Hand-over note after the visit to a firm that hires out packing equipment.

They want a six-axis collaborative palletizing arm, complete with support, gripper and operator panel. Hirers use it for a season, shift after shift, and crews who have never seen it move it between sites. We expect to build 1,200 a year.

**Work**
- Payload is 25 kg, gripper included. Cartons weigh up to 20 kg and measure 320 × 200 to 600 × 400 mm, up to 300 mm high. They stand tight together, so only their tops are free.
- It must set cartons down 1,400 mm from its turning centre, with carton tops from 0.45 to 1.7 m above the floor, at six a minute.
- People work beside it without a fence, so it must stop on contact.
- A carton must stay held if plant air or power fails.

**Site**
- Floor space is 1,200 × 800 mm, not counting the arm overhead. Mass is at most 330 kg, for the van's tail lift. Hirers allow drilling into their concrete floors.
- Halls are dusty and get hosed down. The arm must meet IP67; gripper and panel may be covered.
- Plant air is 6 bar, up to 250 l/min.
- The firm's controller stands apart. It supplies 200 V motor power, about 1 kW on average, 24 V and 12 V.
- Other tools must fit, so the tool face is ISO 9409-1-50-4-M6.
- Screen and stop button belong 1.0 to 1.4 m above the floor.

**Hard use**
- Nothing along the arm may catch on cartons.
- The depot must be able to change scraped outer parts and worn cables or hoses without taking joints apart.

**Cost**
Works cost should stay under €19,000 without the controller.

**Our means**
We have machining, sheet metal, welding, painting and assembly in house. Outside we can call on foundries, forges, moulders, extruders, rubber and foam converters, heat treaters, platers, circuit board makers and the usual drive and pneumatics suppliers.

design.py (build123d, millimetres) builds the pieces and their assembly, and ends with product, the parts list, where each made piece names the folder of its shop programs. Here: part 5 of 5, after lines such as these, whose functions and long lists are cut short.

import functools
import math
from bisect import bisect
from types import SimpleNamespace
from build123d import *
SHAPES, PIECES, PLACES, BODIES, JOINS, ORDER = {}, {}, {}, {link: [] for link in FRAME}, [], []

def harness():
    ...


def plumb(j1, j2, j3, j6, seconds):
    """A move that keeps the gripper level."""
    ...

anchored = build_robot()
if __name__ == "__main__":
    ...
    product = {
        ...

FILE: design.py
        # Supply, all from the controller through the robot cable and the base's socket:
        #   motors: six servo amplifiers, 200 V three-phase; J1, J2 9 A (22 A peak), J3, J4 5 A (12 A), J5, J6 1.7 A (5 A); one orange cable to each drive's plug, J4's by the elbow's coupler
        #   earth: a core of each motor cable, by a yellow lead from the socket to the lug on that motor's housing, and so to its link; from the coupler to the elbow's own lug.
        #     Each cable tube is pressed into a sensor that is bolted bare to its link. The yellow lead outside earths box, base and pedestal. All fuses are the controller's
        #   brakes: 24 V, 3 A in all, from the controller's six brake outputs; two cores of each motor cable, then the red lead from the socket to the coil
        #   bus: 12 V, 0.8 A; one shielded grey cable of 12 cores goes from board to board as far as the wrist: two each for 12 V and ground, lamp, cells, and three RS-485 pairs, which the last board's plug ends.
        #     One pair is the encoders' (black leads, 5 V 150 mA each from their board); one is each torque channel's, which feeds its own bridge (white leads) and sends its reading as a checked number
        #   lamp: 12 V, 35 mA, from the shoulder's board; backup: two 3 V cells, to the upper arm's board and along the bus to all encoders
        #     The flange's board has six cores of the tool cable, for 12 V and a torque pair of its own for each channel, so that no short length crosses J6
        #   tool: 24 V, 2 A, five cores to the flange's socket and on to the two valves and the vacuum switch. The ejectors' valve shuts when it is fed, so that a stop keeps the carton held;
        #     the other blows the carton off. The controller lifts only above 0.5 bar, and sets the carton down if the vacuum switch or the receiver's pressure switch (24 V, its own cable) drops out
        #     The two capped sockets, for another tool or a camera, share the 24 V and its ground; four more cores give one of them an input and an output, and the other an RS-485 pair
        #   air: 6 bar and 200 l/min through the receiver to the base's inlet, on to the flange's outlet and the valve; 4.5 bar at the three ejectors, whose 0.55 bar holds 1170 N on 32 cells.
        #     If the plant's air fails, the receiver feeds them for 11 s after its switch opens, until the vacuum holds only twice a carton of 22 kg; setting it down takes 3 s.
        #     If a hose bursts behind the receiver, check valves and cell valves keep the carton only until its board has leaked 0.3 l, so its path stays low over conveyor and pallet
        #   panel: 24 V, 1.1 A; a second cable carries the stop button's two contacts. The stop is of category 1: the motors slow the arm in 0.3 s, then the amplifiers' power is cut and the brakes close.
        #     From 2 m/s that puts 147 N and 22 N m on a carton of 22 kg, 300 high; at 0.5 bar the pad bears 420 N and 52 N m across its width, and with an end row open 350 N and 44 N m
        "cables": harness(),
        "order": ORDER,  # the harness is threaded joint by joint, largest plug first and the hose last, and plugged before covers, hatch and connector box close; cables have no step
        "show": [plumb(60, -42, 8, 90, 1.5), plumb(60, -50, 12, 90, 0.6), plumb(60, -25, 10, 90, 0.8),
                 {"move": {"J1": -30, "J2": -10, "J3": 25, "J4": 35, "J5": -15, "J6": 0}, "seconds": 1.2},
                 plumb(-125, -45, 50, -140, 1.4), plumb(-125, -58, 48, -140, 0.6), plumb(0, 0, 0, 0, 1.6)],
        "stands": False,
        "mounted": anchored,  # by six M16 floor anchors, which are not drawn
        # 135 kg of arm, with an estimated 3 kg of gripper and 154 kg of pedestal, hood, floor plate, air receiver and panel. IP67 is the arm's alone, not the gripper's or the panel's
        "spec": {"grams": 292000, "volts": 200, "watts": 1000, "ip": 67, "mates": [["Tool flange-1", "PCD 50"]]},
    }
